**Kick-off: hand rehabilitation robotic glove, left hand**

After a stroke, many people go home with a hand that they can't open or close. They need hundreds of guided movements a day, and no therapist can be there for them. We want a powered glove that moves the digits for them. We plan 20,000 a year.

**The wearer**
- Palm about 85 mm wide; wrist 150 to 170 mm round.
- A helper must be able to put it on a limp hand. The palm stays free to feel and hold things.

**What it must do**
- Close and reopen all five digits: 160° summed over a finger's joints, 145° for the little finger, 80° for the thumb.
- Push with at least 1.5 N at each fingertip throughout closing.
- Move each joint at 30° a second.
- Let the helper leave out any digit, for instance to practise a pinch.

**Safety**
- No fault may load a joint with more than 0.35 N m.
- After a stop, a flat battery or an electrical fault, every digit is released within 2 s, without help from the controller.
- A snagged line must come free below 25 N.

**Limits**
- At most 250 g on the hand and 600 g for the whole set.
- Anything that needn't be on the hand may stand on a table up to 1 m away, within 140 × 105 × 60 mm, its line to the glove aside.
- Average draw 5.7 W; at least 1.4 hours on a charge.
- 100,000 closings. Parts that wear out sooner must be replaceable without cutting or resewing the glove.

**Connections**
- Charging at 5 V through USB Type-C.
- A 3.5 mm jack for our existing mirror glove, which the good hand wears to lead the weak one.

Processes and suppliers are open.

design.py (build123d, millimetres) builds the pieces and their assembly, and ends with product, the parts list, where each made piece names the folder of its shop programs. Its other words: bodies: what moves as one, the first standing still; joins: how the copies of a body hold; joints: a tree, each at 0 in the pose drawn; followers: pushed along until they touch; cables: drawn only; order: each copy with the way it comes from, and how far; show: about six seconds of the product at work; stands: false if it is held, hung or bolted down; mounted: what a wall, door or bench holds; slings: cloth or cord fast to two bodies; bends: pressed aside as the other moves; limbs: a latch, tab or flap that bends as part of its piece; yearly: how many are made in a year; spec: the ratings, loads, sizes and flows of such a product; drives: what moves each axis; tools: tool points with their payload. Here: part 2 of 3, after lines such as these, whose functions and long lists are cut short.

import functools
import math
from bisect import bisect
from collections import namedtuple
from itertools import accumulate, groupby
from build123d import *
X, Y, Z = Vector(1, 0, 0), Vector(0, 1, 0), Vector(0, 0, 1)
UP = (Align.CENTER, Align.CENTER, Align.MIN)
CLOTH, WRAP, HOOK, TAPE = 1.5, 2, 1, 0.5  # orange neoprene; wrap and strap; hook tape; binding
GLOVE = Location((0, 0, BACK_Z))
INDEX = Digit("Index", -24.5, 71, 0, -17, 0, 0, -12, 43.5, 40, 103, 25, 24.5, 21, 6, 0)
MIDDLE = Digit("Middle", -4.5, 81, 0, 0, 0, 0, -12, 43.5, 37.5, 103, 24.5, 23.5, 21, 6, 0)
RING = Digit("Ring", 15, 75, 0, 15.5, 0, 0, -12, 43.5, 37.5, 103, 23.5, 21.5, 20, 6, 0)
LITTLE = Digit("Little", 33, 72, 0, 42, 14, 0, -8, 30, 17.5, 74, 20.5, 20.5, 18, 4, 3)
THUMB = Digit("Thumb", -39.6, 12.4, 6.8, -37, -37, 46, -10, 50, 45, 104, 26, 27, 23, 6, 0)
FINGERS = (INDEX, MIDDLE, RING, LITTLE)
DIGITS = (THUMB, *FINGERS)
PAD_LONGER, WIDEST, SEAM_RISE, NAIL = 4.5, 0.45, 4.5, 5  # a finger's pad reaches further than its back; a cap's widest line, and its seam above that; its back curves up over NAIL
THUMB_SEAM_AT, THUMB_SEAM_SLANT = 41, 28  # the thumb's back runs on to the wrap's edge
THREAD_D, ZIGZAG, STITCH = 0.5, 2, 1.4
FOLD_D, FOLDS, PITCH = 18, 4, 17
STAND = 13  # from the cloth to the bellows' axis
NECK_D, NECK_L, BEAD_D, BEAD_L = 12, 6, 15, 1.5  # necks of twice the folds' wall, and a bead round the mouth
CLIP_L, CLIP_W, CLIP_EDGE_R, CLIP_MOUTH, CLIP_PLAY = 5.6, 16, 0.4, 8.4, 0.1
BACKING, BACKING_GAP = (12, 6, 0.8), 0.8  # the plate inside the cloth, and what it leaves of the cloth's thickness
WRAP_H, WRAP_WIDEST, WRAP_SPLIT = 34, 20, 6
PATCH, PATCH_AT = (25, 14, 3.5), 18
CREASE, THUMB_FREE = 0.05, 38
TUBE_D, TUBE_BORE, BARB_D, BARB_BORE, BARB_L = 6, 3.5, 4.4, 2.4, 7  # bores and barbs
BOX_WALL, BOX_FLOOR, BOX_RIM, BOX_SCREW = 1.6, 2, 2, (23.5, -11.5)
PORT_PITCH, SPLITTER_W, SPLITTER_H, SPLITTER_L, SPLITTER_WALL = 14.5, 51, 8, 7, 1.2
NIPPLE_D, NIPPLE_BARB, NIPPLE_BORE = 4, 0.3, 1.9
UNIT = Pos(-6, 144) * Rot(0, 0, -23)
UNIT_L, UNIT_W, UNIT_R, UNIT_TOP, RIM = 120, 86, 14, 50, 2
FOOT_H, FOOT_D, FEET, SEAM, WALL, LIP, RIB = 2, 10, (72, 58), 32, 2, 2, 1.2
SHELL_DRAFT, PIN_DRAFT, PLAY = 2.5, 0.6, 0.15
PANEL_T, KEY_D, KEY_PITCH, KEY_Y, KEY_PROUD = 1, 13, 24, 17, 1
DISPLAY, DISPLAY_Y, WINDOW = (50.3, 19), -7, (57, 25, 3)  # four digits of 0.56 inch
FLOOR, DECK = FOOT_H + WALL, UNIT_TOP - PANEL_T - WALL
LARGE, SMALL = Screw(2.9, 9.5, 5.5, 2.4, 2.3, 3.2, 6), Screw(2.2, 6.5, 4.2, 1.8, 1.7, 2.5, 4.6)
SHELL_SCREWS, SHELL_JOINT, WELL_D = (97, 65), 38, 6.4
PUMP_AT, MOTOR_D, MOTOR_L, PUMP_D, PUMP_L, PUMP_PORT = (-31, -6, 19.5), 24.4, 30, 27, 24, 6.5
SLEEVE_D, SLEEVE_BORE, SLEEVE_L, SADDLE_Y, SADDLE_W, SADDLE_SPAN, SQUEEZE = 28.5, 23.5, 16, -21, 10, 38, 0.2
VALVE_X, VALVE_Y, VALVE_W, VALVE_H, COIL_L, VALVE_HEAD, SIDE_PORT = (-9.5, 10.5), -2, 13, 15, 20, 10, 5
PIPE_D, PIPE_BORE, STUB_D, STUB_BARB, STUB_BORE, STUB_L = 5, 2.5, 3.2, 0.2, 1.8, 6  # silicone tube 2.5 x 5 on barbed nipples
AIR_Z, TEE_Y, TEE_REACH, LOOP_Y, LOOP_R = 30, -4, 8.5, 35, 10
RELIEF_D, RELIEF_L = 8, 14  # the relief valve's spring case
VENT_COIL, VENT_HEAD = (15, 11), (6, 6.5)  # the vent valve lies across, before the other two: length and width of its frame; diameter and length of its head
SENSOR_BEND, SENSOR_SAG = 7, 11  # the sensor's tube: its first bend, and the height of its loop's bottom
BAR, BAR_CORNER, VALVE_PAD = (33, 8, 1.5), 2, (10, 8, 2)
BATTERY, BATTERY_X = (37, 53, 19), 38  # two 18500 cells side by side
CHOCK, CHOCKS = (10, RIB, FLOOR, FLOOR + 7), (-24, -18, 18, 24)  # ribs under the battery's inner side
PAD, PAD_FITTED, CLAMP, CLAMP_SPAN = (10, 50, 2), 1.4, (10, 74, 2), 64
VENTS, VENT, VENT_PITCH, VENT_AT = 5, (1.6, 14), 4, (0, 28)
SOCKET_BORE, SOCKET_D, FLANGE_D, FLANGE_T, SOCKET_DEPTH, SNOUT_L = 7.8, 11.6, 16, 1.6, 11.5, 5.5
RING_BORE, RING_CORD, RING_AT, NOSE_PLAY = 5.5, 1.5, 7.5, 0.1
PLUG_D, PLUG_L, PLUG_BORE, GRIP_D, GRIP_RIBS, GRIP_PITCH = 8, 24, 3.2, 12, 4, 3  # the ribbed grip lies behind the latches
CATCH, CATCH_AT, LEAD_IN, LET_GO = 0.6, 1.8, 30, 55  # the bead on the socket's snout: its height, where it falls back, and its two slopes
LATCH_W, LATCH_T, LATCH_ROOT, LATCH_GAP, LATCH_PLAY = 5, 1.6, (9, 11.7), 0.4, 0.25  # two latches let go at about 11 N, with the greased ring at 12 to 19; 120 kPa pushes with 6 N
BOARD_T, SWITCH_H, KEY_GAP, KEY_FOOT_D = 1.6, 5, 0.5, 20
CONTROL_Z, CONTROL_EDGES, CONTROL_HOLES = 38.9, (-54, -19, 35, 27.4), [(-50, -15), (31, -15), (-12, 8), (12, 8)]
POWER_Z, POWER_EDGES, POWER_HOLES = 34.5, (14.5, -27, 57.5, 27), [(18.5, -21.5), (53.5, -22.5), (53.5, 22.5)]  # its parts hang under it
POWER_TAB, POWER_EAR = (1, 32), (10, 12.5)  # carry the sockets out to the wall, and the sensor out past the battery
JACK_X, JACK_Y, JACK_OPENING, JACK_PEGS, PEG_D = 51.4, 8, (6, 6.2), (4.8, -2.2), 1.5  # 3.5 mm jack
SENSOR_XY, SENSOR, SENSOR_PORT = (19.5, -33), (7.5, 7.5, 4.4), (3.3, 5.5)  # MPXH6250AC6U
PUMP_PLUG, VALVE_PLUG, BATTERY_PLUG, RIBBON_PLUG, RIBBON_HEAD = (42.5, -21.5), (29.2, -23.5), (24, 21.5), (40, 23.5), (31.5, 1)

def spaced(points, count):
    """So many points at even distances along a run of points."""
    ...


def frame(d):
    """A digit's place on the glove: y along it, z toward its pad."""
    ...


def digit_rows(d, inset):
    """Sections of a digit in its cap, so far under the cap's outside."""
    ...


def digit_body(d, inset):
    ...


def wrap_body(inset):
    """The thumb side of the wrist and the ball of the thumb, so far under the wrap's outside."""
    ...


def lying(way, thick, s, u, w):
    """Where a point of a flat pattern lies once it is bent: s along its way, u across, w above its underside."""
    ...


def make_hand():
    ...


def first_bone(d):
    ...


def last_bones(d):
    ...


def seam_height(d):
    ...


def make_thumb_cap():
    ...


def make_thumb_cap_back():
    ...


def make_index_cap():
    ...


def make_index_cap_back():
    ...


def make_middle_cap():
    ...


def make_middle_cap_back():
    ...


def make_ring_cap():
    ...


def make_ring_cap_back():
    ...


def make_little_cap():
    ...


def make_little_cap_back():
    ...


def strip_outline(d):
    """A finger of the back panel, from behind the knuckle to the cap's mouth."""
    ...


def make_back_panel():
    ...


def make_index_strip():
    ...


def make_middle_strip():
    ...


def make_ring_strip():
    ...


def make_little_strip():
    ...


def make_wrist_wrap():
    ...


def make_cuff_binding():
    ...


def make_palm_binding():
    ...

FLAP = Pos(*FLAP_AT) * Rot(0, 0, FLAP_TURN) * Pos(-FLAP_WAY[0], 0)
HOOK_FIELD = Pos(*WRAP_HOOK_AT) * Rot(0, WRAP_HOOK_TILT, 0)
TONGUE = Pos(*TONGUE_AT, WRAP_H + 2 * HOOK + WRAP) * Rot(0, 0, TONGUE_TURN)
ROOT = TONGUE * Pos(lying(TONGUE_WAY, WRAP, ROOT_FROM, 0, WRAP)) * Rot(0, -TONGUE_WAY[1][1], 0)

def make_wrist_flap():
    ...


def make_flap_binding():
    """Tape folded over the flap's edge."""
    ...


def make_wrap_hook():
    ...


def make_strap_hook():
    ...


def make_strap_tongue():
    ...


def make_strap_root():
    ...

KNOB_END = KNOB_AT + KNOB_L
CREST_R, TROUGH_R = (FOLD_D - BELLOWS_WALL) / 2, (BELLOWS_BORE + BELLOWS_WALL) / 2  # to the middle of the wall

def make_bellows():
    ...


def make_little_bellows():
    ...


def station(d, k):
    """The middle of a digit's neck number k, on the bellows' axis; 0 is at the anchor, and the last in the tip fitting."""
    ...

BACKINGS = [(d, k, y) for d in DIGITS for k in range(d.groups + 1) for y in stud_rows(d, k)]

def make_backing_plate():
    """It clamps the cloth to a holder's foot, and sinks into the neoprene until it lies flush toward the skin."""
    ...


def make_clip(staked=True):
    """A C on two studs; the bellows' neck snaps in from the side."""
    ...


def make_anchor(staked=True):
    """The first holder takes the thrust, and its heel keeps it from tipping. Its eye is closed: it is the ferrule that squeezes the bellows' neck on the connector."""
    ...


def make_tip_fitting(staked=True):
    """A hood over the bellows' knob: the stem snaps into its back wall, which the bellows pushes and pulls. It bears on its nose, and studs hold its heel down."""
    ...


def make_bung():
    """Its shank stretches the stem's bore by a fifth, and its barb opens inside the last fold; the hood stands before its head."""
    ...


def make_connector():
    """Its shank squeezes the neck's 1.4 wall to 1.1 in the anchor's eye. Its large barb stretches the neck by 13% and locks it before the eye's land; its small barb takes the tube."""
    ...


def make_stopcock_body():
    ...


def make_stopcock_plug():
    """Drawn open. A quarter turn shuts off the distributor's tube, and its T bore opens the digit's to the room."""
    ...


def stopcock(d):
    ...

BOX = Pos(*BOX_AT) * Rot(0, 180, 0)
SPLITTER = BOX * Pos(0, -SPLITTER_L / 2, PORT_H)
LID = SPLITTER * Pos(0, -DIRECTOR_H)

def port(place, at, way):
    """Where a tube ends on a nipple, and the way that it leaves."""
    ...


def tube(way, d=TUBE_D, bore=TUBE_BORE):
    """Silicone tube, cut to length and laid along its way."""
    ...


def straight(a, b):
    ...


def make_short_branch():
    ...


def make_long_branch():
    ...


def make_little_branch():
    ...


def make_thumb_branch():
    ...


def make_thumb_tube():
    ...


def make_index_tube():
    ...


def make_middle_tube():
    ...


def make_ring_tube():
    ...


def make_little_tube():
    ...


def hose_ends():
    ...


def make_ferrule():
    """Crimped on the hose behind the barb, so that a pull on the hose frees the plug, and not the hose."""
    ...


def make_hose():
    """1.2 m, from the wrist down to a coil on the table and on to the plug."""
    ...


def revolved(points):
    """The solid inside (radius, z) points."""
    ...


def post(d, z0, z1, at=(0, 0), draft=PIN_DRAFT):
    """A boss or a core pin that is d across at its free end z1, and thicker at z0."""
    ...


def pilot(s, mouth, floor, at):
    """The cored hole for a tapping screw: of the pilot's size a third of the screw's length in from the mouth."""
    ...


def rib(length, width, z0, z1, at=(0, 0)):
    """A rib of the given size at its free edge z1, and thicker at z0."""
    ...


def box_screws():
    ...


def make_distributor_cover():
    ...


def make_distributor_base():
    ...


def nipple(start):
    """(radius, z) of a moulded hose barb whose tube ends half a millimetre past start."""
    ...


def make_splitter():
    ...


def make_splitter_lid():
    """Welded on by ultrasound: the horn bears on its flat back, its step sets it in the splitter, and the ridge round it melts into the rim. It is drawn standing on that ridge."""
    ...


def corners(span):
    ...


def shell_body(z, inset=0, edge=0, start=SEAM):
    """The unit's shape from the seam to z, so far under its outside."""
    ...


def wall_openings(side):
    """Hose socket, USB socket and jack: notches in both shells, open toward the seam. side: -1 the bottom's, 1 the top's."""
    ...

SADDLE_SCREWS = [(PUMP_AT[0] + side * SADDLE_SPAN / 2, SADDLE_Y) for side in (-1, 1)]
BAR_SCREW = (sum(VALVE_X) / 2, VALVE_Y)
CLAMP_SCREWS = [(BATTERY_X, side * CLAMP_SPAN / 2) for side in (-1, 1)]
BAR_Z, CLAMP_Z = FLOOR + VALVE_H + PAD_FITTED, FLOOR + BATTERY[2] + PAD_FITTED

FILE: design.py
FLOOR_POSTS = [*((at, PUMP_AT[2]) for at in SADDLE_SCREWS), (BAR_SCREW, BAR_Z), *((at, CLAMP_Z) for at in CLAMP_SCREWS)]


def floor_pockets():
    """What is sunk in from under the bottom shell: the screws' wells."""
    return [post(WELL_D, 0, SHELL_JOINT - WALL, at) for at in corners(SHELL_SCREWS)]


def make_bottom_shell():
    cradle = SLEEVE_D / 2 - SQUEEZE
    with BuildPart() as part:
        add(shell_body(FOOT_H, edge=4))
        add(shell_body(SEAM + LIP, WALL / 2 + PLAY / 2))
        add(shell_body(FLOOR, WALL, 2), mode=Mode.SUBTRACT)
        with BuildSketch(Plane.XY.offset(SEAM)):
            RectangleRounded(UNIT_L - 2 * WALL, UNIT_W - 2 * WALL, UNIT_R - WALL)
        extrude(amount=LIP, mode=Mode.SUBTRACT)
        add(wall_openings(-1), mode=Mode.SUBTRACT)
        add([rib(2 * cradle - 2, RIB, FLOOR, PUMP_AT[2] - 7, (PUMP_AT[0], SADDLE_Y + side * SADDLE_W / 2)) for side in (-1, 1)])
        add(rib(SADDLE_SPAN, RIB, FLOOR, PUMP_AT[2] - 2, (PUMP_AT[0], SADDLE_Y)))  # braces the saddle's posts
        with Locations(Plane((PUMP_AT[0], SADDLE_Y, PUMP_AT[2]), z_dir=(0, 1, 0))):
            Cylinder(cradle, SLEEVE_L, mode=Mode.SUBTRACT)
        for x, y, length, width in [*((x, VALVE_Y, VALVE_W, COIL_L) for x in VALVE_X), (BATTERY_X, 0, *BATTERY[:2])]:  # fences round the valves and the battery
            add([rib(max(length / 2, VALVE_W - 2), RIB, FLOOR, FLOOR + 2, (x, y + side * (width / 2 + RIB / 2 + 2 * PLAY))) for side in (-1, 1)])
        add([rib(RIB, COIL_L - 6, FLOOR, FLOOR + 3, (x + side * (VALVE_W / 2 + RIB / 2 + 2 * PLAY), VALVE_Y)) for x, side in zip(VALVE_X, (-1, 1))])
        add([rib(VALVE_X[1] - VALVE_X[0] - VALVE_W - 4 * PLAY, RIB, FLOOR, FLOOR + 3, (BAR_SCREW[0], VALVE_Y + side * (COIL_L / 2 - 2))) for side in (-1, 1)])
        vent_x, vent_y, _ = (VENT_VALVE * Pos(VENT_COIL_AT, 0)).position
        add([rib(VENT_COIL[0] - 4, RIB, FLOOR, FLOOR + 3, (vent_x, vent_y + side * (VENT_COIL[1] / 2 + RIB / 2 + 2 * PLAY))) for side in (-1, 1)])
        add(rib(RIB, VENT_COIL[1] - 4, FLOOR, FLOOR + 3, (vent_x + VENT_COIL[0] / 2 + RIB / 2 + 2 * PLAY, vent_y)))  # the saddle's post stops its other end
        add([rib(*CHOCK, (BATTERY_X - BATTERY[0] / 2, y)) - Pos(BATTERY_X - 2 * PLAY, 0, FLOOR) * make_battery() for y in CHOCKS])
        brace = (UNIT_W - BATTERY[1]) / 2 - WALL - 2 * PLAY  # from the battery's ends, through the clamp's posts, to the walls
        add([rib(RIB, brace, FLOOR, FLOOR + 12, (BATTERY_X, side * (UNIT_W / 2 - WALL - brace / 2))) for side in (-1, 1)])
        add([post(LARGE.boss, FLOOR, top, at) for at, top in FLOOR_POSTS])
        add([pilot(LARGE, top, FLOOR + 1, at) for at, top in FLOOR_POSTS], mode=Mode.SUBTRACT)
        add([post(WELL_D + 2 * 1.4, FLOOR, SHELL_JOINT, at) for at in corners(SHELL_SCREWS)])
        add(floor_pockets(), mode=Mode.SUBTRACT)
        with Locations(*[(*at, SHELL_JOINT) for at in corners(SHELL_SCREWS)]):
            Cylinder(LARGE.clear / 2, 3 * WALL, mode=Mode.SUBTRACT)
        with BuildSketch(Plane.XY.offset(FOOT_H)):
            with Locations(VENT_AT), GridLocations(VENT_PITCH, 0, VENTS, 1):
                SlotOverall(VENT[1], VENT[0], rotation=90)
        extrude(amount=WALL, taper=-3, mode=Mode.SUBTRACT)
    return part.part


KEYS = [(k * KEY_PITCH, KEY_Y) for k in (-1, 0, 1)]
PANEL_INSET = RIM + (UNIT_TOP - SEAM) * math.tan(math.radians(SHELL_DRAFT))
BOARD_POSTS = [*((at, CONTROL_Z + BOARD_T) for at in CONTROL_HOLES), *((at, POWER_Z + BOARD_T) for at in POWER_HOLES)]


def panel_seat():
    with BuildPart() as part:
        with BuildSketch(Plane.XY.offset(UNIT_TOP - PANEL_T)):
            RectangleRounded(UNIT_L - 2 * PANEL_INSET, UNIT_W - 2 * PANEL_INSET, UNIT_R - PANEL_INSET)
        extrude(amount=2 * PANEL_T, taper=-SHELL_DRAFT)
    return part.part


def make_top_shell():
    with BuildPart() as part:
        add(shell_body(UNIT_TOP, edge=0.8))
        add(shell_body(DECK, WALL, 0.5), mode=Mode.SUBTRACT)
        add(shell_body(SEAM + LIP + 2 * PLAY, WALL / 2 - PLAY / 2), mode=Mode.SUBTRACT)
        add(shell_body(POWER_Z + BOARD_T + 0.5, WALL / 2 - PLAY / 2) & rib(8, POWER_TAB[1] + 1, 0, UNIT_TOP, (UNIT_L / 2, 0)), mode=Mode.SUBTRACT)  # room for the power board's tab
        add(panel_seat(), mode=Mode.SUBTRACT)
        add(wall_openings(1), mode=Mode.SUBTRACT)
        with BuildSketch(Plane.XY.offset(DECK + WALL)):
            with Locations((0, DISPLAY_Y)):
                RectangleRounded(DISPLAY[0] + 1.5, DISPLAY[1] + 1.5, 1)
            with Locations(*KEYS):
                Circle(KEY_D / 2 + 0.4)
        extrude(amount=-WALL, taper=-3, mode=Mode.SUBTRACT)
        add([post(LARGE.boss, DECK, SHELL_JOINT, at) for at in corners(SHELL_SCREWS)])
        add([pilot(LARGE, SHELL_JOINT, DECK, at) for at in corners(SHELL_SCREWS)], mode=Mode.SUBTRACT)
        add([post(SMALL.boss, DECK, end, at) for at, end in BOARD_POSTS])
        add([pilot(SMALL, end, DECK, at) for at, end in BOARD_POSTS], mode=Mode.SUBTRACT)
    return part.part


PANEL = (UNIT_L - 2 * PANEL_INSET - 4 * PLAY, UNIT_W - 2 * PANEL_INSET - 4 * PLAY, UNIT_R - PANEL_INSET - 2 * PLAY)
KEY_HOLE, WINDOW_HOLE = KEY_D + 0.8, (WINDOW[0] + 4 * PLAY, WINDOW[1] + 4 * PLAY, WINDOW[2] + 2 * PLAY)


def make_face_panel():
    with BuildPart() as part:
        with BuildSketch():
            RectangleRounded(*PANEL)
            with Locations(*KEYS):
                Circle(KEY_HOLE / 2, mode=Mode.SUBTRACT)
            with Locations((0, DISPLAY_Y)):
                RectangleRounded(*WINDOW_HOLE, mode=Mode.SUBTRACT)
        extrude(amount=PANEL_T)
    return part.part


def make_display_window():
    return strip((*WINDOW[:2], PANEL_T), corner=WINDOW[2])


KEY_FOOT_H = DECK - CONTROL_Z - BOARD_T


def key_hollow():
    with BuildPart() as part:
        Cone(KEY_FOOT_D / 2 - 1.4, KEY_FOOT_D / 2 - 1.5, SWITCH_H + KEY_GAP, align=UP)
    return part.part


def make_key():
    """Its foot is clamped between board and shell; its web gives, and it presses the switch under it."""
    top, web = UNIT_TOP + KEY_PROUD - CONTROL_Z - BOARD_T, SWITCH_H + KEY_GAP + 0.55
    with BuildPart() as part:
        with BuildSketch(Plane.XZ):
            with BuildLine():
                Polyline((0, top), (0, 0), (KEY_FOOT_D / 2, 0), (KEY_FOOT_D / 2 - 0.1, KEY_FOOT_H + SQUEEZE), (KEY_FOOT_D / 2 - 1.4, KEY_FOOT_H + SQUEEZE), (KEY_FOOT_D / 2 - 1.5, web), (KEY_D / 2, web),
                         (KEY_D / 2 - 0.1, top - 0.6), (KEY_D / 2 - 0.7, top), close=True)
            make_face()
        revolve(axis=Axis.Z)
        add(key_hollow(), mode=Mode.SUBTRACT)
    return part.part


# ================================================================ pump unit: what holds pump, valves and battery
def make_pump_sleeve():
    with BuildPart() as part:
        with BuildSketch(Plane.XZ):
            Circle(SLEEVE_D / 2)
            Circle(SLEEVE_BORE / 2, mode=Mode.SUBTRACT)
        extrude(amount=SLEEVE_L / 2, both=True)
    return part.part


def saddle_hollow():
    with BuildPart() as part:
        Cylinder(SLEEVE_D / 2 - SQUEEZE, SADDLE_W, rotation=(90, 0, 0))
        add(saddle_plan(), mode=Mode.INTERSECT)
    return part.part


def saddle_plan():
    with BuildPart() as part:
        with BuildSketch():
            SlotCenterToCenter(SADDLE_SPAN, SADDLE_W - 2)
            Rectangle(SLEEVE_D + 2 * WALL, SADDLE_W)
        extrude(amount=MOTOR_D, taper=SHELL_DRAFT)
    return part.part


def make_pump_saddle():
    inside = SLEEVE_D / 2 - SQUEEZE
    with BuildPart() as part:
        with BuildSketch(Plane.XZ):
            Circle(inside + WALL - SQUEEZE)
            Rectangle(SADDLE_SPAN + SADDLE_W, 2 * WALL)
            Circle(inside, mode=Mode.SUBTRACT)
        extrude(amount=SADDLE_W, both=True)
        add(saddle_plan(), mode=Mode.INTERSECT)
        with GridLocations(SADDLE_SPAN, 0, 2, 1):
            Cylinder(LARGE.clear / 2, 3 * WALL, mode=Mode.SUBTRACT)
    return part.part


def strip(size, holes=(), corner=2):
    with BuildPart() as part:
        with BuildSketch():
            RectangleRounded(*size[:2], corner)
            for at in holes:
                with Locations(at):
                    Circle(LARGE.clear / 2, mode=Mode.SUBTRACT)
        extrude(amount=size[2])
    return part.part


CLAMP_HOLES = [(0, y) for _, y in CLAMP_SCREWS]


def bar_outline():
    """A T: across the two reversing valves, with an arm over the vent valve."""
    (length, width, _), arm = BAR, VALVE_Y - VALVE_PADS[2][1] + BAR[1] / 2
    half = [(VALVE_PAD[0] / 2, -arm), (VALVE_PAD[0] / 2, -width / 2), (length / 2, -width / 2), (length / 2, width / 2)]
    return half + [(-x, y) for x, y in half[::-1]]


def make_valve_bar():
    with BuildPart() as part:
        with BuildSketch() as plan:
            Polygon(*bar_outline(), align=None)
            fillet(plan.vertices(), BAR_CORNER)
            Circle(LARGE.clear / 2, mode=Mode.SUBTRACT)
        extrude(amount=BAR[2])
    return part.part


def make_valve_pad():
    return strip(VALVE_PAD)


def make_battery_clamp():
    return strip(CLAMP, CLAMP_HOLES)


def make_battery_pad():
    return strip(PAD)


# ================================================================ pump unit: hose coupling, z out of the unit from the socket's mouth
MOUTH_Y = -UNIT_W / 2 - PLAY - FLANGE_T - SNOUT_L
COUPLING = Pos(VALVE_X[0], MOUTH_Y, AIR_Z) * Rot(90, 0, 0)
SOCKET_END = SOCKET_DEPTH + 1.6
RISE, FALL = (CATCH / math.tan(math.radians(slope)) for slope in (LEAD_IN, LET_GO))


def socket_bore(past=0.1):
    return revolved([(SOCKET_BORE / 2 + 0.5, past), (SOCKET_BORE / 2 + 0.5, 0), (SOCKET_BORE / 2 + 0.05, -1), (SOCKET_BORE / 2, 1 - RING_AT), (SOCKET_BORE / 2, -RING_AT - 1), (SOCKET_BORE / 2 - 0.03, -SOCKET_DEPTH)])


def socket_passage(past=0.1):
    return revolved([(STUB_BORE / 2 - 0.1, -SOCKET_DEPTH), (STUB_BORE / 2 - 0.05, -SOCKET_END - STUB_L - 0.5), (STUB_BORE / 2 - 0.05, -SOCKET_END - STUB_L - 0.5 - past)])


def make_hose_socket():
    """The plug latches behind the bead on its snout; the shells' wall lies between its two flanges."""
    outer, lean, tip = SNOUT_L + FLANGE_T, 0.05, SOCKET_END + STUB_L + 0.5
    inner, neck = outer + WALL + 4 * PLAY, SOCKET_D / 2 - CATCH
    with BuildPart() as part:
        add(revolved([(neck, 0), (SOCKET_D / 2, -RISE), (SOCKET_D / 2, -CATCH_AT), (neck, -CATCH_AT - FALL), (neck, -SNOUT_L), (FLANGE_D / 2, -SNOUT_L - 0.3), (FLANGE_D / 2, lean - outer), (SOCKET_D / 2, -outer),
                      (SOCKET_D / 2, -inner), (FLANGE_D / 2 - 1, -inner - lean), (FLANGE_D / 2 - 1, -inner - FLANGE_T + lean), (SOCKET_D / 2, -inner - FLANGE_T), (SOCKET_D / 2, -SOCKET_END + 0.3),
                      (STUB_D / 2 + 0.05, -SOCKET_END), (STUB_D / 2 + 0.05, 2.1 - tip), (STUB_D / 2 + STUB_BARB + 0.05, 2 - tip), (STUB_D / 2 + 0.05, -tip)]))
        add([socket_bore(), socket_passage()], mode=Mode.SUBTRACT)
    return part.part


PLUG_NOSE, PLUG_TAIL = -SOCKET_DEPTH + 1, PLUG_L + BARB_L + 0.5


def plug_bore(past=0.1):
    return revolved([(PLUG_BORE / 2 + 0.1, PLUG_NOSE - past), (PLUG_BORE / 2 + 0.1, PLUG_NOSE), (PLUG_BORE / 2, PLUG_L - 2)])


def plug_passage(past=0.1):
    return revolved([(NIPPLE_BORE / 2, PLUG_L - 2), (NIPPLE_BORE / 2 + 0.05, PLUG_TAIL), (NIPPLE_BORE / 2 + 0.05, PLUG_TAIL + past)])


def make_hose_plug():
    """Its ring seals; its two latches hold it, and let go when it is pulled, which vents the glove."""
    nose, groove, (root, heel) = SOCKET_BORE / 2 - NOSE_PLAY, RING_CORD * 0.7, LATCH_ROOT
    ribs = [(d / 2, PLUG_L - k * GRIP_PITCH - z) for k in reversed(range(GRIP_RIBS)) for d, z in ((PLUG_D, 1.7), (GRIP_D, 1.5), (GRIP_D, 0.2), (PLUG_D, 0.1))]
    hook, arm, catch = SOCKET_D / 2 - CATCH, SOCKET_D / 2 + LATCH_GAP, -CATCH_AT - FALL - LATCH_PLAY
    latch = [(PLUG_D / 2 - 1.2, heel), (PLUG_D / 2 - 1.2, root), (arm - 0.6, root), (arm, root - 0.6), (arm, catch + FALL * (arm - hook) / CATCH), (hook, catch), (hook, catch - 0.5),
             (arm, catch - 0.5 - RISE * (arm - hook) / CATCH), (arm + LATCH_T, catch - 0.5 - RISE * (arm - hook) / CATCH), (arm + LATCH_T, root + 1), (arm, heel)]
    with BuildPart() as part:
        add(revolved([(nose - 0.6, PLUG_NOSE), (nose, PLUG_NOSE + 0.6), (nose, -RING_AT - groove - 0.05), (RING_BORE / 2, -RING_AT - groove), (RING_BORE / 2, -RING_AT + groove), (nose, -RING_AT + groove + 0.05),
                      (nose, 0), (hook, 0), (hook, 1.5), (PLUG_D / 2, 1.7), *ribs, *nipple(PLUG_L)]))
        with BuildSketch(Plane.YZ):
            Polygon(*latch, align=None)
            mirror(about=Plane.YZ)
        extrude(amount=LATCH_W / 2, both=True)
        add([plug_bore(), plug_passage()], mode=Mode.SUBTRACT)
    return part.part


# ================================================================ boards
def middle(edges):
    return (edges[0] + edges[2]) / 2, (edges[1] + edges[3]) / 2


def board(edges, holes, flip=1, tab=None, ear=None):
    """A bare board about its middle; flip is -1 for one that hangs face down."""
    x0, y0 = middle(edges)
    with BuildPart() as part:
        with BuildSketch():
            RectangleRounded(edges[2] - edges[0], edges[3] - edges[1], 2)
            if tab:
                with Locations(((edges[2] - edges[0]) / 2, 0)):
                    Trapezoid(tab[1], tab[0], 45, rotation=-90, align=(Align.CENTER, Align.MIN))
            if ear:
                with Locations((edges[0] + ear[0] / 2 - x0, flip * (edges[1] - y0))):
                    RectangleRounded(ear[0], 2 * ear[1], 2)
            with Locations(*[(x - x0, flip * (y - y0)) for x, y in holes]):
                Circle(SMALL.clear / 2, mode=Mode.SUBTRACT)
        extrude(amount=BOARD_T)
    return part.part


def make_control_board():
    return board(CONTROL_EDGES, CONTROL_HOLES)


def make_power_board():
    with BuildPart() as part:
        add(board(POWER_EDGES, POWER_HOLES, -1, POWER_TAB, POWER_EAR))
        with Locations(*[(JACK_X + x - middle(POWER_EDGES)[0], -JACK_Y) for x in JACK_PEGS]):
            Cylinder(PEG_D / 2, 3 * BOARD_T, mode=Mode.SUBTRACT)
    return part.part


# ================================================================ bought parts
def stub(at, way, length=STUB_L + 0.5):
    """A barbed nipple for the unit's tubes."""
    return Plane(at, z_dir=way).location * revolved([(STUB_D / 2, 0), (STUB_D / 2, length - 2.1), (STUB_D / 2 + STUB_BARB, length - 2), (STUB_D / 2 - STUB_BARB, length)])


def passage(at, way, length):
    return Plane(at, z_dir=way).location * Solid.make_cylinder(STUB_BORE / 2, length)


def make_pump():
    """Can motor toward -y; drive housing, diaphragm block and head with its outlet below and its inlet above. Drawn solid"""
    with BuildPart() as part:
        with BuildSketch():
            Polygon((0, -MOTOR_L - 1.5), (3.2, -MOTOR_L - 1.5), (3.2, -MOTOR_L), (MOTOR_D / 2 - 0.6, -MOTOR_L), (MOTOR_D / 2, -MOTOR_L + 0.6), (MOTOR_D / 2, 0), (PUMP_D / 2 - 1, 0), (PUMP_D / 2, 1),
                    *[(PUMP_D / 2 - r, y + dy) for y in (13, 18) for r, dy in ((0, 0), (0.4, 0), (0.4, 0.6), (0, 0.6))], (PUMP_D / 2, PUMP_L - 1), (PUMP_D / 2 - 1, PUMP_L), (0, PUMP_L), align=None)
        revolve(axis=Axis.Y)
        with Locations((0, -MOTOR_L, 9)), GridLocations(8, 0, 2, 1):  # solder tags
            Box(2, 3, 0.5)
        add([stub((0, PUMP_L, z), (0, 1, 0)) for z in (-PUMP_PORT, PUMP_PORT)])
        add([passage((0, PUMP_L - 4, z), (0, 1, 0), 12) for z in (-PUMP_PORT, PUMP_PORT)], mode=Mode.SUBTRACT)
    return part.part


VALVE_PORT = COIL_L / 2 + VALVE_HEAD / 2 - 1


def make_solenoid_valve():
    """Coil in its steel frame; the pump's port behind, the glove's on top, the room's in front."""
    with BuildPart() as part:
        Box(VALVE_W, COIL_L, VALVE_H)
        with GridLocations(VALVE_W, 0, 2, 1):
            Box(2, COIL_L - 2, VALVE_H - 2, mode=Mode.SUBTRACT)
        with Locations(Plane((0, COIL_L / 2, 0), z_dir=(0, 1, 0))):
            Cylinder(SIDE_PORT, VALVE_HEAD - 2, align=UP)
        add([stub((0, COIL_L / 2 + VALVE_HEAD - 2, 0), (0, 1, 0)), stub((0, VALVE_PORT, 0), (0, 0, 1), SIDE_PORT + STUB_L), stub((0, -COIL_L / 2, 0), (0, -1, 0), 3)])
        add([passage((0, VALVE_PORT - 1, 0), (0, 1, 0), 20), passage((0, VALVE_PORT, 0), (0, 0, 1), 20), passage((0, -COIL_L / 2 + 2, 0), (0, -1, 0), 6)], mode=Mode.SUBTRACT)
    return part.part


VENT_COIL_AT = -(VENT_COIL[0] + VENT_HEAD[1]) / 2


def make_vent_valve():
    """Coil toward -x; the glove's port on top, the room's in the head's end. Its spring opens it when the coil is dead."""
    head, length = VENT_HEAD
    with BuildPart() as part:
        with Locations((VENT_COIL_AT, 0)):
            Box(*VENT_COIL, VALVE_H)
            with GridLocations(0, VENT_COIL[1], 1, 2):
                Box(VENT_COIL[0] - 2, 2, VALVE_H - 2, mode=Mode.SUBTRACT)
        Cylinder(head / 2, length, rotation=(0, 90, 0))
        add(stub((0, 0, 0), Z, head / 2 + STUB_L + 0.5))
        add([passage((0, 0, 0), Z, 20), passage((length / 2, 0, 0), -X, 1.5)], mode=Mode.SUBTRACT)
    return part.part


def make_tee():
    """Its run along y, its branch toward +x."""
    ways = [(0, 1, 0), (0, -1, 0), (1, 0, 0)]
    with BuildPart() as part:
        Box(PIPE_D, PIPE_D, PIPE_D)
        fillet(part.edges(), 0.8)
        add([stub((0, 0, 0), way, TEE_REACH) for way in ways])
        add([passage((0, 0, 0), way, TEE_REACH) for way in ways], mode=Mode.SUBTRACT)
    return part.part


def make_relief_valve():
    """In line along y; its spring case stands toward +x and blows off at its end."""
    with BuildPart() as part:
        Box(PIPE_D, PIPE_D, PIPE_D)
        fillet(part.edges(), 0.8)
        add(Plane.YZ.location * revolved([(STUB_D / 2, 0), (STUB_D / 2, PIPE_D / 2), (RELIEF_D / 2, PIPE_D), (RELIEF_D / 2, RELIEF_L - 0.5), (RELIEF_D / 2 - 0.5, RELIEF_L)]))
        add([stub((0, 0, 0), way, TEE_REACH) for way in (Y, -Y)])
        add([passage((0, -TEE_REACH, 0), Y, 2 * TEE_REACH), passage((RELIEF_L, 0, 0), -X, 3)], mode=Mode.SUBTRACT)
    return part.part


def make_pressure_sensor():
    """In a small-outline case that hangs under the power board, its port down."""
    with BuildPart() as part:
        Box(*SENSOR, align=(Align.CENTER, Align.CENTER, Align.MAX))
        add(revolved([(SENSOR_PORT[0] / 2, -SENSOR[2]), (SENSOR_PORT[0] / 2 - 0.1, -SENSOR[2] - SENSOR_PORT[1])]))
        add(passage((0, 0, -2), (0, 0, -1), 12), mode=Mode.SUBTRACT)
    return part.part


def make_battery():
    with BuildPart() as part:
        with BuildSketch(Plane.XZ):
            RectangleRounded(BATTERY[0], BATTERY[2], BATTERY[2] / 2 - 0.3, align=(Align.CENTER, Align.MIN))
        extrude(amount=BATTERY[1] / 2, both=True)
    return part.part


def screw(s):
    with BuildPart() as part:
        add(revolved([(0.1 * s.d, -s.length), (s.d / 2, 0.8 * s.d - s.length), (s.d / 2, 0), (s.head / 2, 0), (s.head / 2, 0.6 * s.head_h), (0.33 * s.head, s.head_h)]))
        with Locations((0, 0, s.head_h)):
            Box(0.5 * s.head, 0.6, s.head_h, mode=Mode.SUBTRACT)
            Box(0.6, 0.5 * s.head, s.head_h, mode=Mode.SUBTRACT)
    return part.part


def make_large_screw():
    return screw(LARGE)


def make_small_screw():
    return screw(SMALL)


def make_foot():
    return revolved([(FOOT_D / 2 - 0.8, -FOOT_H), (FOOT_D / 2, 0)])


def make_o_ring():
    with BuildPart() as part:
        Torus((RING_BORE + RING_CORD) / 2, RING_CORD / 2)
    return part.part


# ================================================================ pump unit: tubes
PUMP = Pos(*PUMP_AT)
VALVES = [Pos(x, VALVE_Y, FLOOR + VALVE_H / 2) for x in VALVE_X]
SENSOR_AT = Pos(*SENSOR_XY, POWER_Z)
RELIEF_STEP = (MOUTH_Y + SOCKET_END + 0.5 - TEE_REACH + STUB_L - TEE_Y) / 2  # halfway from the first tee to the socket
VENT_Y = TEE_Y + RELIEF_STEP
TEES = [Pos(VALVE_X[0], TEE_Y, AIR_Z), Pos(VALVE_X[1], TEE_Y, AIR_Z) * Rot(0, 0, 180), Pos(VALVE_X[1], VENT_Y, AIR_Z) * Rot(0, 90, 0)]
RELIEF = TEES[0] * Pos(0, RELIEF_STEP)
VENT_VALVE = Pos(VALVE_X[1], VENT_Y, FLOOR + VALVE_H / 2)
VALVE_PADS = [*((x, VALVE_Y) for x in VALVE_X), (BAR_SCREW[0], VENT_Y)]


def pipe(way):
    return tube(way, PIPE_D, PIPE_BORE)


def bent(radius, *points):
    with BuildLine() as way:
        FilletPolyline(*points, radius=radius)
    return way.wire()


def tee_port(k, way):
    return port(TEES[k], Vector(way) * (TEE_REACH - STUB_L), way)


def pump_tube(k):
    """A U from the pump's head to a valve's common port."""
    ends = [(PUMP * Pos(0, PUMP_L + 0.5, (-PUMP_PORT, PUMP_PORT)[k])).position, (VALVES[k] * Pos(0, COIL_L / 2 + VALVE_HEAD - 1.5)).position]
    return pipe(bent(LOOP_R, ends[0], *((p.X, LOOP_Y, p.Z) for p in ends), ends[1]))


def make_outlet_tube():
    return pump_tube(0)


def make_inlet_tube():
    return pump_tube(1)


def make_valve_tube():
    start = (VALVES[0] * Pos(0, VALVE_PORT, SIDE_PORT + 0.5)).position
    return pipe(bent(AIR_Z - start.Z - STUB_L + 0.5, start, (start.X, start.Y, AIR_Z), tee_port(0, (0, 1, 0)).position))


def make_tee_tube():
    return pipe(straight(tee_port(0, (1, 0, 0)), tee_port(1, (1, 0, 0))))


def make_socket_tube():
    return pipe(straight(tee_port(0, (0, -1, 0)), port(RELIEF, (0, TEE_REACH - STUB_L, 0), (0, 1, 0))))


def make_vent_tube():
    return pipe(straight(tee_port(2, (1, 0, 0)), port(VENT_VALVE, (0, 0, VENT_HEAD[0] / 2 + 0.5), (0, 0, 1))))


def make_sensor_tube():
    """Its loop lets the lid swing open about the front wall."""
    tee, sensor = tee_port(2, (0, -1, 0)).position, (SENSOR_AT * Pos(0, 0, -SENSOR[2] - 0.5)).position
    leaves, slant = tee - Y * STUB_L, Vector(-1, 0, -1).normalized()
    dives, rises = leaves + (slant - Y) * SENSOR_BEND, Vector(sensor.X, sensor.Y, SENSOR_SAG + SENSOR_BEND + 2)
    with BuildLine() as way:
        Line(tee, leaves)
        TangentArc(leaves, dives, tangent=-Y)
        Spline(dives, (dives.X - 2.2, dives.Y + 0.8, SENSOR_SAG + 5.5), (tee.X + 1, sensor.Y - 1.5, SENSOR_SAG), rises, tangents=(slant, Z))
        Line(rises, sensor)
    return pipe(way.wire())


# ================================================================ assembly
FLIP = Rot(180, 0, 0)
CONTROL_BOARD = Pos(*middle(CONTROL_EDGES), CONTROL_Z)
POWER_BOARD = Pos(*middle(POWER_EDGES), POWER_Z + BOARD_T) * FLIP
LARGE_SCREWS = [*(Pos(*at, top + t) for (at, top), t in zip(FLOOR_POSTS, (WALL, WALL, BAR[2], CLAMP[2], CLAMP[2]))), *(Pos(*at, SHELL_JOINT - WALL) * FLIP for at in corners(SHELL_SCREWS))]
SMALL_SCREWS = [*(UNIT * Pos(*at, end - BOARD_T) * FLIP for at, end in BOARD_POSTS), *(GLOVE * BOX * Pos(*at, BOX_FLOOR) * FLIP for at in box_screws())]
NEXT_BRANCH, NEXT_VALVE = Pos(2 * PORT_PITCH, 0), Pos(VALVE_X[1] - VALVE_X[0], 0)

if __name__ == "__main__":
    clip, fitting, cock_body, cock_plug = make_clip(), make_tip_fitting(), make_stopcock_body(), make_stopcock_plug()
    long_bellows, anchor, connector, short_branch, ferrule = make_bellows(), make_anchor(), make_connector(), make_short_branch(), make_ferrule()
    bung, backing_plate = make_bung(), make_backing_plate()
    key, valve, valve_tube, tee, foot = make_key(), make_solenoid_valve(), make_valve_tube(), make_tee(), make_foot()
    valve_pad, socket_tube, large_screw, small_screw = make_valve_pad(), make_socket_tube(), make_large_screw(), make_small_screw()
    assembly = Compound(children=[
        GLOVE * make_hand(),  # Hand-1
        GLOVE * frame(THUMB) * first_bone(THUMB),  # Thumb base-1
        GLOVE * frame(INDEX) * first_bone(INDEX),  # Index base-1
        GLOVE * frame(MIDDLE) * first_bone(MIDDLE),  # Middle base-1
        GLOVE * frame(RING) * first_bone(RING),  # Ring base-1
        GLOVE * frame(LITTLE) * first_bone(LITTLE),  # Little base-1
        GLOVE * frame(THUMB) * last_bones(THUMB),  # Thumb end-1
        GLOVE * frame(INDEX) * last_bones(INDEX),  # Index end-1
        GLOVE * frame(MIDDLE) * last_bones(MIDDLE),  # Middle end-1
        GLOVE * frame(RING) * last_bones(RING),  # Ring end-1
        GLOVE * frame(LITTLE) * last_bones(LITTLE),  # Little end-1
        GLOVE * frame(THUMB) * make_thumb_cap(),  # Thumb cap-1
        GLOVE * frame(THUMB) * make_thumb_cap_back(),  # Thumb cap back-1
        GLOVE * frame(INDEX) * make_index_cap(),  # Index cap-1
        GLOVE * frame(INDEX) * make_index_cap_back(),  # Index cap back-1
        GLOVE * frame(MIDDLE) * make_middle_cap(),  # Middle cap-1
        GLOVE * frame(MIDDLE) * make_middle_cap_back(),  # Middle cap back-1
        GLOVE * frame(RING) * make_ring_cap(),  # Ring cap-1
        GLOVE * frame(RING) * make_ring_cap_back(),  # Ring cap back-1
        GLOVE * frame(LITTLE) * make_little_cap(),  # Little cap-1
        GLOVE * frame(LITTLE) * make_little_cap_back(),  # Little cap back-1
        GLOVE * make_back_panel(),  # Back panel-1
        GLOVE * make_index_strip(),  # Index strip-1
        GLOVE * make_middle_strip(),  # Middle strip-1
        GLOVE * make_ring_strip(),  # Ring strip-1
        GLOVE * make_little_strip(),  # Little strip-1
        GLOVE * make_wrist_wrap(),  # Wrist wrap-1
        GLOVE * make_cuff_binding(),  # Cuff binding-1
        GLOVE * make_palm_binding(),  # Palm binding-1
        GLOVE * FLAP * make_wrist_flap(),  # Wrist flap-1
        GLOVE * FLAP * make_flap_binding(),  # Flap binding-1
        GLOVE * HOOK_FIELD * make_wrap_hook(),  # Wrap hook-1

        GLOVE * TONGUE * make_strap_tongue(),  # Strap tongue-1
        GLOVE * TONGUE * Pos(PATCH_AT, 0, -HOOK) * make_strap_hook(),  # Strap hook-1
        GLOVE * ROOT * make_strap_root(),  # Strap root-1
        *[GLOVE * station(d, 0) * long_bellows for d in (THUMB, INDEX, MIDDLE, RING)],  # Bellows
        GLOVE * station(LITTLE, 0) * make_little_bellows(),  # Little bellows-1
        *[GLOVE * station(d, 0) * connector for d in DIGITS],  # Connector
        *[GLOVE * station(d, 0) * anchor for d in DIGITS],  # Anchor
        *[GLOVE * station(d, k) * clip for d in DIGITS for k in range(1, d.groups)],  # Clip
        *[GLOVE * station(d, d.groups) * fitting for d in DIGITS],  # Tip fitting
        *[GLOVE * station(d, d.groups) * Pos(0, KNOB_END) * bung for d in DIGITS],  # Bung
        *[GLOVE * station(d, k) * Pos(0, y, STAND + BACKING_GAP) * backing_plate for d, k, y in BACKINGS],  # Backing plate
        *[GLOVE * stopcock(d) * cock_body for d in DIGITS],  # Stopcock body
        *[GLOVE * stopcock(d) * cock_plug for d in DIGITS],  # Stopcock plug
        GLOVE * make_thumb_tube(),  # Thumb tube-1
        GLOVE * make_index_tube(),  # Index tube-1
        GLOVE * make_middle_tube(),  # Middle tube-1
        GLOVE * make_ring_tube(),  # Ring tube-1
        GLOVE * make_little_tube(),  # Little tube-1
        GLOVE * make_thumb_branch(),  # Thumb branch-1
        GLOVE * make_long_branch(),  # Long branch-1
        GLOVE * make_little_branch(),  # Little branch-1
        *[place * short_branch for place in (GLOVE, GLOVE * NEXT_BRANCH)],  # Short branch
        GLOVE * BOX * make_distributor_base(),  # Distributor base-1
        GLOVE * BOX * make_distributor_cover(),  # Distributor cover-1
        GLOVE * SPLITTER * make_splitter(),  # Splitter-1
        GLOVE * LID * make_splitter_lid(),  # Splitter lid-1
        Location() * make_hose(),  # Hose-1
        *[end.location * ferrule for end in hose_ends()],  # Ferrule
        UNIT * COUPLING * make_hose_plug(),  # Hose plug-1
        UNIT * COUPLING * Pos(0, 0, -RING_AT) * make_o_ring(),  # O-ring-1
        UNIT * COUPLING * make_hose_socket(),  # Hose socket-1
        UNIT * make_bottom_shell(),  # Bottom shell-1
        UNIT * make_top_shell(),  # Top shell-1
        UNIT * Pos(0, 0, UNIT_TOP - PANEL_T) * make_face_panel(),  # Face panel-1
        UNIT * Pos(0, DISPLAY_Y, UNIT_TOP - PANEL_T) * make_display_window(),  # Display window-1
        *[UNIT * Pos(*at, CONTROL_Z + BOARD_T) * key for at in KEYS[::2]],  # Key
        UNIT * Pos(*KEYS[1], CONTROL_Z + BOARD_T) * key,  # Stop button-1
        *[UNIT * Pos(*at, FOOT_H) * foot for at in corners(FEET)],  # Foot
        UNIT * PUMP * make_pump(),  # Air pump-1
        UNIT * Pos(PUMP_AT[0], SADDLE_Y, PUMP_AT[2]) * make_pump_sleeve(),  # Pump sleeve-1
        UNIT * Pos(PUMP_AT[0], SADDLE_Y, PUMP_AT[2]) * make_pump_saddle(),  # Pump saddle-1
        UNIT * VALVES[0] * valve,  # Pressure valve-1
        UNIT * VALVES[1] * valve,  # Suction valve-1
        UNIT * VENT_VALVE * make_vent_valve(),  # Vent valve-1
        *[UNIT * Pos(*at, BAR_Z - VALVE_PAD[2]) * valve_pad for at in VALVE_PADS],  # Valve pad
        UNIT * Pos(*BAR_SCREW, BAR_Z) * make_valve_bar(),  # Valve bar-1
        UNIT * Pos(BATTERY_X, 0, FLOOR) * make_battery(),  # Battery-1
        UNIT * Pos(BATTERY_X, 0, CLAMP_Z - PAD[2]) * make_battery_pad(),  # Battery pad-1
        UNIT * Pos(BATTERY_X, 0, CLAMP_Z) * make_battery_clamp(),  # Battery clamp-1
        UNIT * make_outlet_tube(),  # Outlet tube-1
        UNIT * make_inlet_tube(),  # Inlet tube-1
        *[place * valve_tube for place in (UNIT, UNIT * NEXT_VALVE)],  # Valve tube
        *[UNIT * place * tee for place in TEES],  # Tee
        UNIT * make_tee_tube(),  # Tee tube-1
        *[place * socket_tube for place in (UNIT, UNIT * Pos(0, RELIEF_STEP), UNIT * NEXT_VALVE)],  # Socket tube
        UNIT * make_vent_tube(),  # Vent tube-1
        UNIT * RELIEF * make_relief_valve(),  # Relief valve-1
        UNIT * make_sensor_tube(),  # Sensor tube-1
        UNIT * CONTROL_BOARD * make_control_board(),  # Control board-1
        UNIT * POWER_BOARD * make_power_board(),  # Power board-1
        UNIT * SENSOR_AT * make_pressure_sensor(),  # Pressure sensor-1
        *[UNIT * place * large_screw for place in LARGE_SCREWS],  # Large screw
        *[place * small_screw for place in SMALL_SCREWS],  # Small screw
    ])


# ================================================================ product
ORANGE, BLACK, THREAD = "#f07d1a fabric", "#141414 fabric", "#9c3d10 fabric"
FINGER_RANGE, LITTLE_RANGE, THUMB_RANGE = (85, 95), (80, 85), (35, 55)  # knuckle, and the two outer joints as one
WORKING_BAR, RELIEF_BAR, SPEED = 1, 1.2, 30  # and degrees a second
BELLOWS_AREA = math.pi / 3 * (CREST_R ** 2 + CREST_R * TROUGH_R + TROUGH_R ** 2)


def spot(place, *point):
    return [round(v, 3) for v in (place * Pos(*point or (0, 0, 0))).position]


def heading(place, way):
    return [round(v, 5) for v in (place * Pos(way)).position - place.position]


def made(names, material, finish, **more):
    return {name: {"folder": name.lower().replace(" ", "_"), "material": material, "finish": finish, **more} for name in names}


def bought(names, what, **more):
    return {name: {"bought": what, **more} for name in names}


def copies(name, *numbers):
    return [f"{name}-{n}" for n in numbers]


def put(names, way=None, travel=30, place=Location()):
    step = {"put": [name if name[-1].isdigit() or name[0] == "@" else name + "-1" for name in ([names] if isinstance(names, str) else names)]}
    return step | ({"from": heading(place, way), "travel": travel} if way else {})


def threaded(*names):
    """Soft tube is bent by hand and pushed on at both ends."""
    return put(names) | {"in_place": "threaded"}


def joined(how, *pairs):
    return [[*(name if name[-1].isdigit() else name + "-1" for name in pair), how] for pair in pairs]


Finger = namedtuple("Finger", "d base end arch anchor clips fitting bellows connector bung pad back cloth edge cock plug tube branch")


def finger(d):
    """The bodies and copies that belong to a digit."""
    k, name = DIGITS.index(d), d.name.lower()
    first = sum(other.groups - 1 for other in DIGITS[:k])
    return Finger(d, name + " base", name + " end", name + " arch", f"Anchor-{k + 1}", copies("Clip", *range(first + 1, first + d.groups)), f"Tip fitting-{k + 1}",
                  "Little bellows-1" if d is LITTLE else f"Bellows-{k + 1}", f"Connector-{k + 1}", f"Bung-{k + 1}", f"{d.name} cap-1", f"{d.name} cap back-1",
                  *(("Wrist wrap-1", "Palm binding-1") if d is THUMB else [f"{d.name} strip-1"] * 2), f"Stopcock body-{k + 1}", f"Stopcock plug-{k + 1}", f"{d.name} tube-1",
                  ["Thumb branch-1", "Short branch-1", "Long branch-1", "Short branch-2", "Little branch-1"][k])


def first_bone_clips(d):
    return int((d.curl - d.anchor) // PITCH)


def holders(m):
    return [m.anchor, *m.clips, m.fitting]


def backings(m, *stations):
    return [f"Backing plate-{n}" for n, (d, k, _) in enumerate(BACKINGS, 1) if d is m.d and k in stations]


def far_end(m):
    """What the bellows' far end takes along: the last clip with its plate, and the bung."""
    return [m.clips[-1], *backings(m, m.d.groups - 1), m.bung]


def bodies_of(m):
    near = first_bone_clips(m.d)
    return {m.base: [f"{m.d.name} base-1", *m.clips[:near], *backings(m, *range(1, near + 1)), m.bellows, *far_end(m), m.edge],
            m.end: [f"{m.d.name} end-1", *m.clips[near:-1], m.fitting, *backings(m, *range(near + 1, m.d.groups - 1), m.d.groups), m.pad, m.back],
            m.d.name.lower() + " lever": [m.plug]}


def torque(bar):
    """The cloth holds the thrust back, so the lever is the bellows' height over the middle of the cloth."""
    return round(BELLOWS_AREA * bar / 10 * (STAND + CLOTH / 2) / 1000, 3)


def pivots(d):
    """The wearer's joints are the pivots: level with the cap's widest line, under the cloth that stretches over them."""
    knuckle = frame(d) if d is THUMB else Pos(d.x, d.y) * Rot(0, 0, -d.skew)
    ranges = {THUMB: THUMB_RANGE, LITTLE: LITTLE_RANGE}.get(d, FINGER_RANGE)
    return [{"at": spot(place), "axis": heading(place, X), "range": [0, most]} for at, most in zip((knuckle, frame(d) * Pos(0, d.curl)), ranges) for place in [GLOVE * at * Pos(0, 0, WIDEST * d.depth)]]


def joints_of(m):
    name, (knuckle, curl), cock = m.d.name.lower(), pivots(m.d), GLOVE * stopcock(m.d)
    return [{"name": name + " curl", "type": "hinge", "on": m.base, "moves": m.end, **curl, "flexes": m.bellows},
            {"name": name + " knuckle", "type": "hinge", "on": "hand", "moves": m.base, **knuckle, "flexes": m.bellows},
            {"name": name + " stopcock", "type": "hinge", "on": "hand", "moves": name + " lever", "at": spot(cock), "axis": heading(cock, Z), "range": [0, 90], "holds_by": [m.plug, m.cock]}]


def arch_of(m):
    """The part of a bellows past the middle joint, which arches with the clips that hold it."""
    start = first_bone_clips(m.d) * PITCH + NECK_L / 2
    return {"name": m.arch, "of": m.bellows, "box": [[-FOLD_D, start, -FOLD_D], [FOLD_D, (m.d.groups + 1) * PITCH, FOLD_D]], **pivots(m.d)[1], "with": far_end(m)}


def joins_of(m):
    """Every holder is staked through the cloth, so that no more than four folds stand free between two of them."""
    return [*joined("stake", *((holder, plate) for k, holder in enumerate(holders(m)) for plate in backings(m, k))),
            *joined("sew", (m.pad, m.back), (m.edge, m.back), (m.cloth, "Back panel")),
            *joined("snap", *((holder, m.bellows) for holder in [*m.clips[:first_bone_clips(m.d)], m.clips[-1]])),
            *joined("press", (m.bellows, m.anchor), (m.connector, m.bellows), (m.bung, m.bellows), (m.tube, m.connector), (m.tube, m.cock), (m.branch, m.cock), (m.branch, "Splitter lid" if m.d is THUMB else "Splitter"))]


def feed_steps(m):
    return {"group": m.d.name.lower() + " feed", "steps": [put(m.tube), put([m.cock, m.plug], -Y, 10, stopcock(m.d))]}


def actuator_steps(m):
    """On the bench, the bellows' soft mouth is folded and drawn through the anchor's eye until its bead springs out behind. A hand press pushes the connector in,
    wetted with alcohol, while the bead holds the neck. Clips and tip fitting snap on from the side."""
    place = station(m.d, 0)
    return {"group": m.d.name.lower() + " actuator",
            "steps": [put(m.anchor), threaded(m.bellows), put(m.connector, -Y, 10, place), put(m.bung, Y, 12, place), put(m.clips, -X, 20, place), put(m.fitting, -X, 20, place)]}


def staking_steps(m):
    """The actuator lies in a nest, studs up. The open cloth is pressed over their points, the plates are laid on, and one flat hot punch stakes all from the inside. The cap's pad is sewn on after."""
    name, place = m.d.name.lower(), station(m.d, 0)
    return [put(f"@{name} actuator", -Z, 25, place), put(backings(m, *range(m.d.groups + 1)), Z, 6, place), put(m.pad, Z, 20, place)]


def thread(body, place, points, finish=THREAD):
    """A row of stitches through points on the cloth."""
    steps = [(after - before).normalized() for before, after in zip([points[0], *points], [*points[1:], points[-1]])]
    return {"d": THREAD_D, "finish": finish, "through": [[body, spot(place, *p), heading(place, step)] for p, step in zip(points, steps)]}


def cap_seam(m):
    """Zigzag across the seam of pad and back: up one side of a cap, round its tip and down the other; a new row wherever the bone changes."""
    d, mid, dome = m.d, WIDEST * m.d.depth, m.d.width / 2
    side = [Vector(d.waist / 2, d.mouth), *(Vector(row[2], row[0]) for row in digit_rows(d, 0) if row[0] > d.mouth + 1)]
    rim = spaced([*side, Vector(0, d.length), *(Vector(-p.X, p.Y) for p in side[::-1])], round((2 * (d.length - d.mouth) + dome) / STITCH))
    points = []
    for k, p in enumerate(rim):
        core, rise = Vector(0, min(p.Y, d.length - dome), mid), math.asin((SEAM_RISE + ZIGZAG * (k % 2 - 0.5)) / (d.depth - mid))
        points.append(core + (p + Z * mid - core) * math.cos(rise) + Z * (d.depth - mid) * math.sin(rise))
    return [thread(body, GLOVE * frame(d), list(row)) for body, row in groupby(points, lambda p: m.base if p.Y < d.curl else m.end)]


def needle(line):
    """Where the needle goes in along a line, each with 0 and 1 in turn."""
    length = sum((b - a).length for a, b in zip(line, line[1:]))
    return [(p, k % 2) for k, p in enumerate(spaced(line, round(length / STITCH)))]


def stitches(place, way, line, wide=0, face=WRAP, finish=THREAD, body="hand"):
    """In and out of a cloth's face, along (s, u) points of its flat pattern; a zigzag if it is wide."""
    return thread(body, GLOVE * place, [lying(way, WRAP, p.X, p.Y + wide * (k - 0.5), face + math.copysign(1, face) * (0.1, -0.5 * (not wide))[k]) for p, k in needle(line)], finish)


def patch_line(length, width, corner, at=0):
    """Round a hook patch, just inside its edge."""
    turns = ((1, 1, 1), (-1, 1, -1), (-1, -1, 1), (1, -1, -1), (1, 1, 1))
    return [Vector(at + x * (length / 2 - a), y * (width / 2 - b)) for x, y, way in turns for a, b in ((0.5, corner - 0.5), (corner - 0.5, 0.5))[::way]][:-1]


def binding_seam(y):
    """Stitches along a binding of the wrap, over the palm's side."""
    rim = section(wrap_body(-TAPE / 2), section_by=Plane.XZ.offset(-y)).wire()
    line = sorted((p for p in rim.positions([k / 200 for k in range(200)]) if p.X < WRAP_SPLIT - 1 and p.Z > WRAP_WIDEST), key=lambda p: p.X)
    return thread("hand", GLOVE, [p + Z * (0.1, -0.5)[k] for p, k in needle(line)], BLACK)


def thumb_seam():
    """Zigzag where the thumb's back meets the wrap, from the cap's seam to the clips."""
    edge = Plane((0, THUMB_SEAM_AT + ZIGZAG / 2, 0), z_dir=Y.rotate(Axis.Z, -THUMB_SEAM_SLANT))
    rim = section(digit_body(THUMB, 0), section_by=edge).wire()
    line = sorted((p for p in rim.positions([k / 200 for k in range(200)]) if p.X < -CLIP_W / 2 - 1 and p.Z < seam_height(THUMB)), key=lambda p: p.Z)
    return thread("thumb base", GLOVE * frame(THUMB), [p + Y * ZIGZAG * (k - 0.5) for p, k in needle(line)])


def strip_hems(m):
    """A cap's seam runs on along both edges of its strip."""
    outline = [Vector(*corner) for corner in strip_outline(m.d)]
    end = max(range(1, len(outline)), key=lambda k: (frame(m.d).inverse() * Pos((outline[k - 1] + outline[k]) / 2)).position.Y)
    edges = [(outline[k - 1], outline[k % len(outline)]) for k in (end - 1, end + 1)]
    return [stitches(Pos((b - a).normalized().rotate(Axis.Z, 90) * THREAD_D), [], [a, b], face=-CREASE, body=m.base) for a, b in edges]


def lead(colour, *points, d=1.1):
    """A wire in the unit, through (point, direction) pairs."""
    return {"d": d, "finish": colour + " plastic", "through": [["hand", spot(UNIT, *at), heading(UNIT, Vector(way).normalized())] for at, way in points]}


def into(plug, pin, side, mouth=4):
    """A lead's end in one of the power board's plugs, which open toward side * y."""
    return (plug[0] + pin, plug[1] + side * mouth, POWER_Z - 2.8), (0, -side, 0)


def pump_lead(k):
    """Along the front wall, under the hose socket and the sensor's tube."""
    tag = (PUMP_AT[0] + 8 * k - 4, PUMP_AT[1] - MOTOR_L - 1, PUMP_AT[2] + 9)
    return lead(("black", "red")[k], (tag, (0.3, -0.45, -1)), ((-17, -38.8, 12 + 2 * k), (1, 0, -0.5)), ((7, -38.9, 6.2 + 1.4 * k), X), ((28, -39.3, 17 + 2 * k), (1, 0, 1.2)),
                ((39 - 1.2 * k, -37.5 + k, 30.5 + 0.5 * k), (1, 1, 0.6)), into(PUMP_PLUG, 1 - 2 * k, -1))


def valve_lead(v, k):
    """From the top of a coil over the battery; its slack hangs before the plug, so that the lid can stand open."""
    n, top = 2 * v + k, FLOOR + VALVE_H
    x, y = (VALVE_X[v], VALVE_Y - 5.4 - 1.3 * n) if v < 2 else (VALVE_X[1] - 4, VENT_Y + 4.8 - 1.3 * k)
    pin = (2.5 - n) * 1.25
    row = VALVE_PLUG[0] + pin
    return lead((("blue", "blue", "yellow")[v], "red")[k], ((x, y, top), Z), ((x + 5, y, top + 5), X), ((row - 5, y, top + 5), X), ((row, y - 5, top + 5), -Y), ((row, -25.5, top + 5), -Y),
                ((row, -29.5, top + 1), -Z), ((row, -33.5, top - 3), -Y), ((row, -37.5, top + 1), Z), into(VALVE_PLUG, pin, -1, 2), d=1)


def battery_lead(k):
    """Its slack lies along the back wall, so that the lid can stand open."""
    return lead(("red", "black", "white")[k], ((BATTERY_PLUG[0] + 2 + 2 * k, BATTERY[1] / 2, FLOOR + 10), Y), ((16, 37.5, 22 + 1.4 * k), (-1, 0, 0.5)), ((-24, 38, 30 + 1.4 * k), -X), ((-24, 30, 30 + 1.4 * k), X),
                ((16, 31.5, 30 + 1.4 * k), X), into(BATTERY_PLUG, 2 * k - 2, 1))


def ribbon_lead(k):
    (x, y), off, top = RIBBON_PLUG, k - 4.5, CONTROL_Z + BOARD_T + 1.5
    return lead("white" if k else "red", ((x + off, y + 2, POWER_Z - 1.5), Y), ((x + off - 1.5, 31.5, 37.5), Z), ((x + off + 3, 16, top), -Y), ((RIBBON_HEAD[0] + 2, RIBBON_HEAD[1] - off, top), -X), d=0.7)


HAND = [finger(d) for d in DIGITS]
FIST = {f"{d.name.lower()} {joint}": angle for d in DIGITS for joint, angle in zip(("knuckle", "curl"), (12, 26) if d is THUMB else (65, 75))}
PINCH = {name: angle * 0.8 for name, angle in FIST.items() if name.startswith(("thumb", "index"))}
SHUT = [f"{d.name.lower()} stopcock" for d in (MIDDLE, RING, LITTLE)]

product = {
    "name": "Pneumatic hand rehabilitation glove",
    "yearly": 20000,
    "pieces": {
        **bought(["Hand", *(f"{d.name} {part}" for d in DIGITS for part in ("base", "end"))], "wearer's hand", finish="#d9a080 plastic", material="silicone", prop=True),
        **made([*(f"{d.name} {side}" for d in DIGITS for side in ("cap", "cap back")), *(f"{d.name} strip" for d in FINGERS), "Back panel", "Strap tongue", "Strap root"], "fabric", ORANGE),
        **made(["Wrist wrap", "Wrist flap", "Wrap hook", "Strap hook"], "fabric", BLACK),
        **bought(["Cuff binding", "Palm binding", "Flap binding"], "elastic binding tape, by the metre", material="fabric", finish=BLACK),
        # High-tear silicone rubber of Shore 80 A: modulus 9 MPa, 300% at break
        **made(["Bellows", "Little bellows"], "silicone", "black rubber", flexible=True),
        **made(["Anchor", "Clip", "Tip fitting"], "acetal (POM)", "black plastic", set=True),
        **made(["Backing plate", "Hose plug", "Hose socket"], "acetal (POM)", "black plastic"),
        **bought(["Connector"], "reducing hose connector, 10 and 4 mm barbs", material="PP", finish="black plastic"),
        **bought(["Bung"], "barbed end stopper for tube of 3 mm bore", material="PP", finish="black plastic"),
        **bought(["Ferrule"], "crimp ferrule for 6 mm hose", material="brass C260", finish="blackened steel"),
        **bought(["Stopcock body", "Stopcock plug"], "three-way plug stopcock, T bore, all ports joined halfway, two 4 mm barbs, third port a plain hole", material="PP", finish="white plastic"),
        **bought([*(f"{d.name} tube" for d in DIGITS), "Thumb branch", "Long branch", "Short branch", "Little branch", "Hose"], "silicone tube 3.5 x 6", material="silicone", finish="black rubber", tube=TUBE_D),
        **made(["Distributor base", "Distributor cover", "Splitter", "Splitter lid", "Pump saddle", "Battery clamp"], "ABS", "black plastic"),
        **made(["Bottom shell", "Top shell"], "ABS", "#d8d8d4 plastic"),
        **made(["Face panel"], "PC", "#16140f plastic"),
        **made(["Display window"], "PC", "#302c28 smoked clear"),
        **made(["Key"], "silicone", "#3a3835 rubber"),
        **made(["Stop button"], "silicone", "#b0442f rubber", folder="key"),
        **made(["Pump sleeve"], "silicone", "black rubber"),
        **made(["Battery pad", "Valve pad"], "foam", "dark grey rubber"),
        **made(["Valve bar"], "galvanised steel DX51D", "zinc steel"),
        **made(["Control board", "Power board"], "FR4", "green plastic"),
        **bought(["Air pump"], "diaphragm air pump, 370 motor with suppressor, 7.4 V 3.3 W, 4 L/min, +130 and -60 kPa", finish="white plastic", grams=62),
        **bought(["Pressure valve"], "3/2 solenoid air valve 7.4 V 1 W, normally closed", finish="zinc steel", grams=15),
        **bought(["Suction valve"], "3/2 solenoid air valve 7.4 V 1 W, normally open", finish="zinc steel", grams=15),
        **bought(["Vent valve"], "2/2 solenoid air valve 7.4 V 0.7 W, normally open, 1.2 mm seat, tight from -70 to +150 kPa", finish="zinc steel", grams=10),
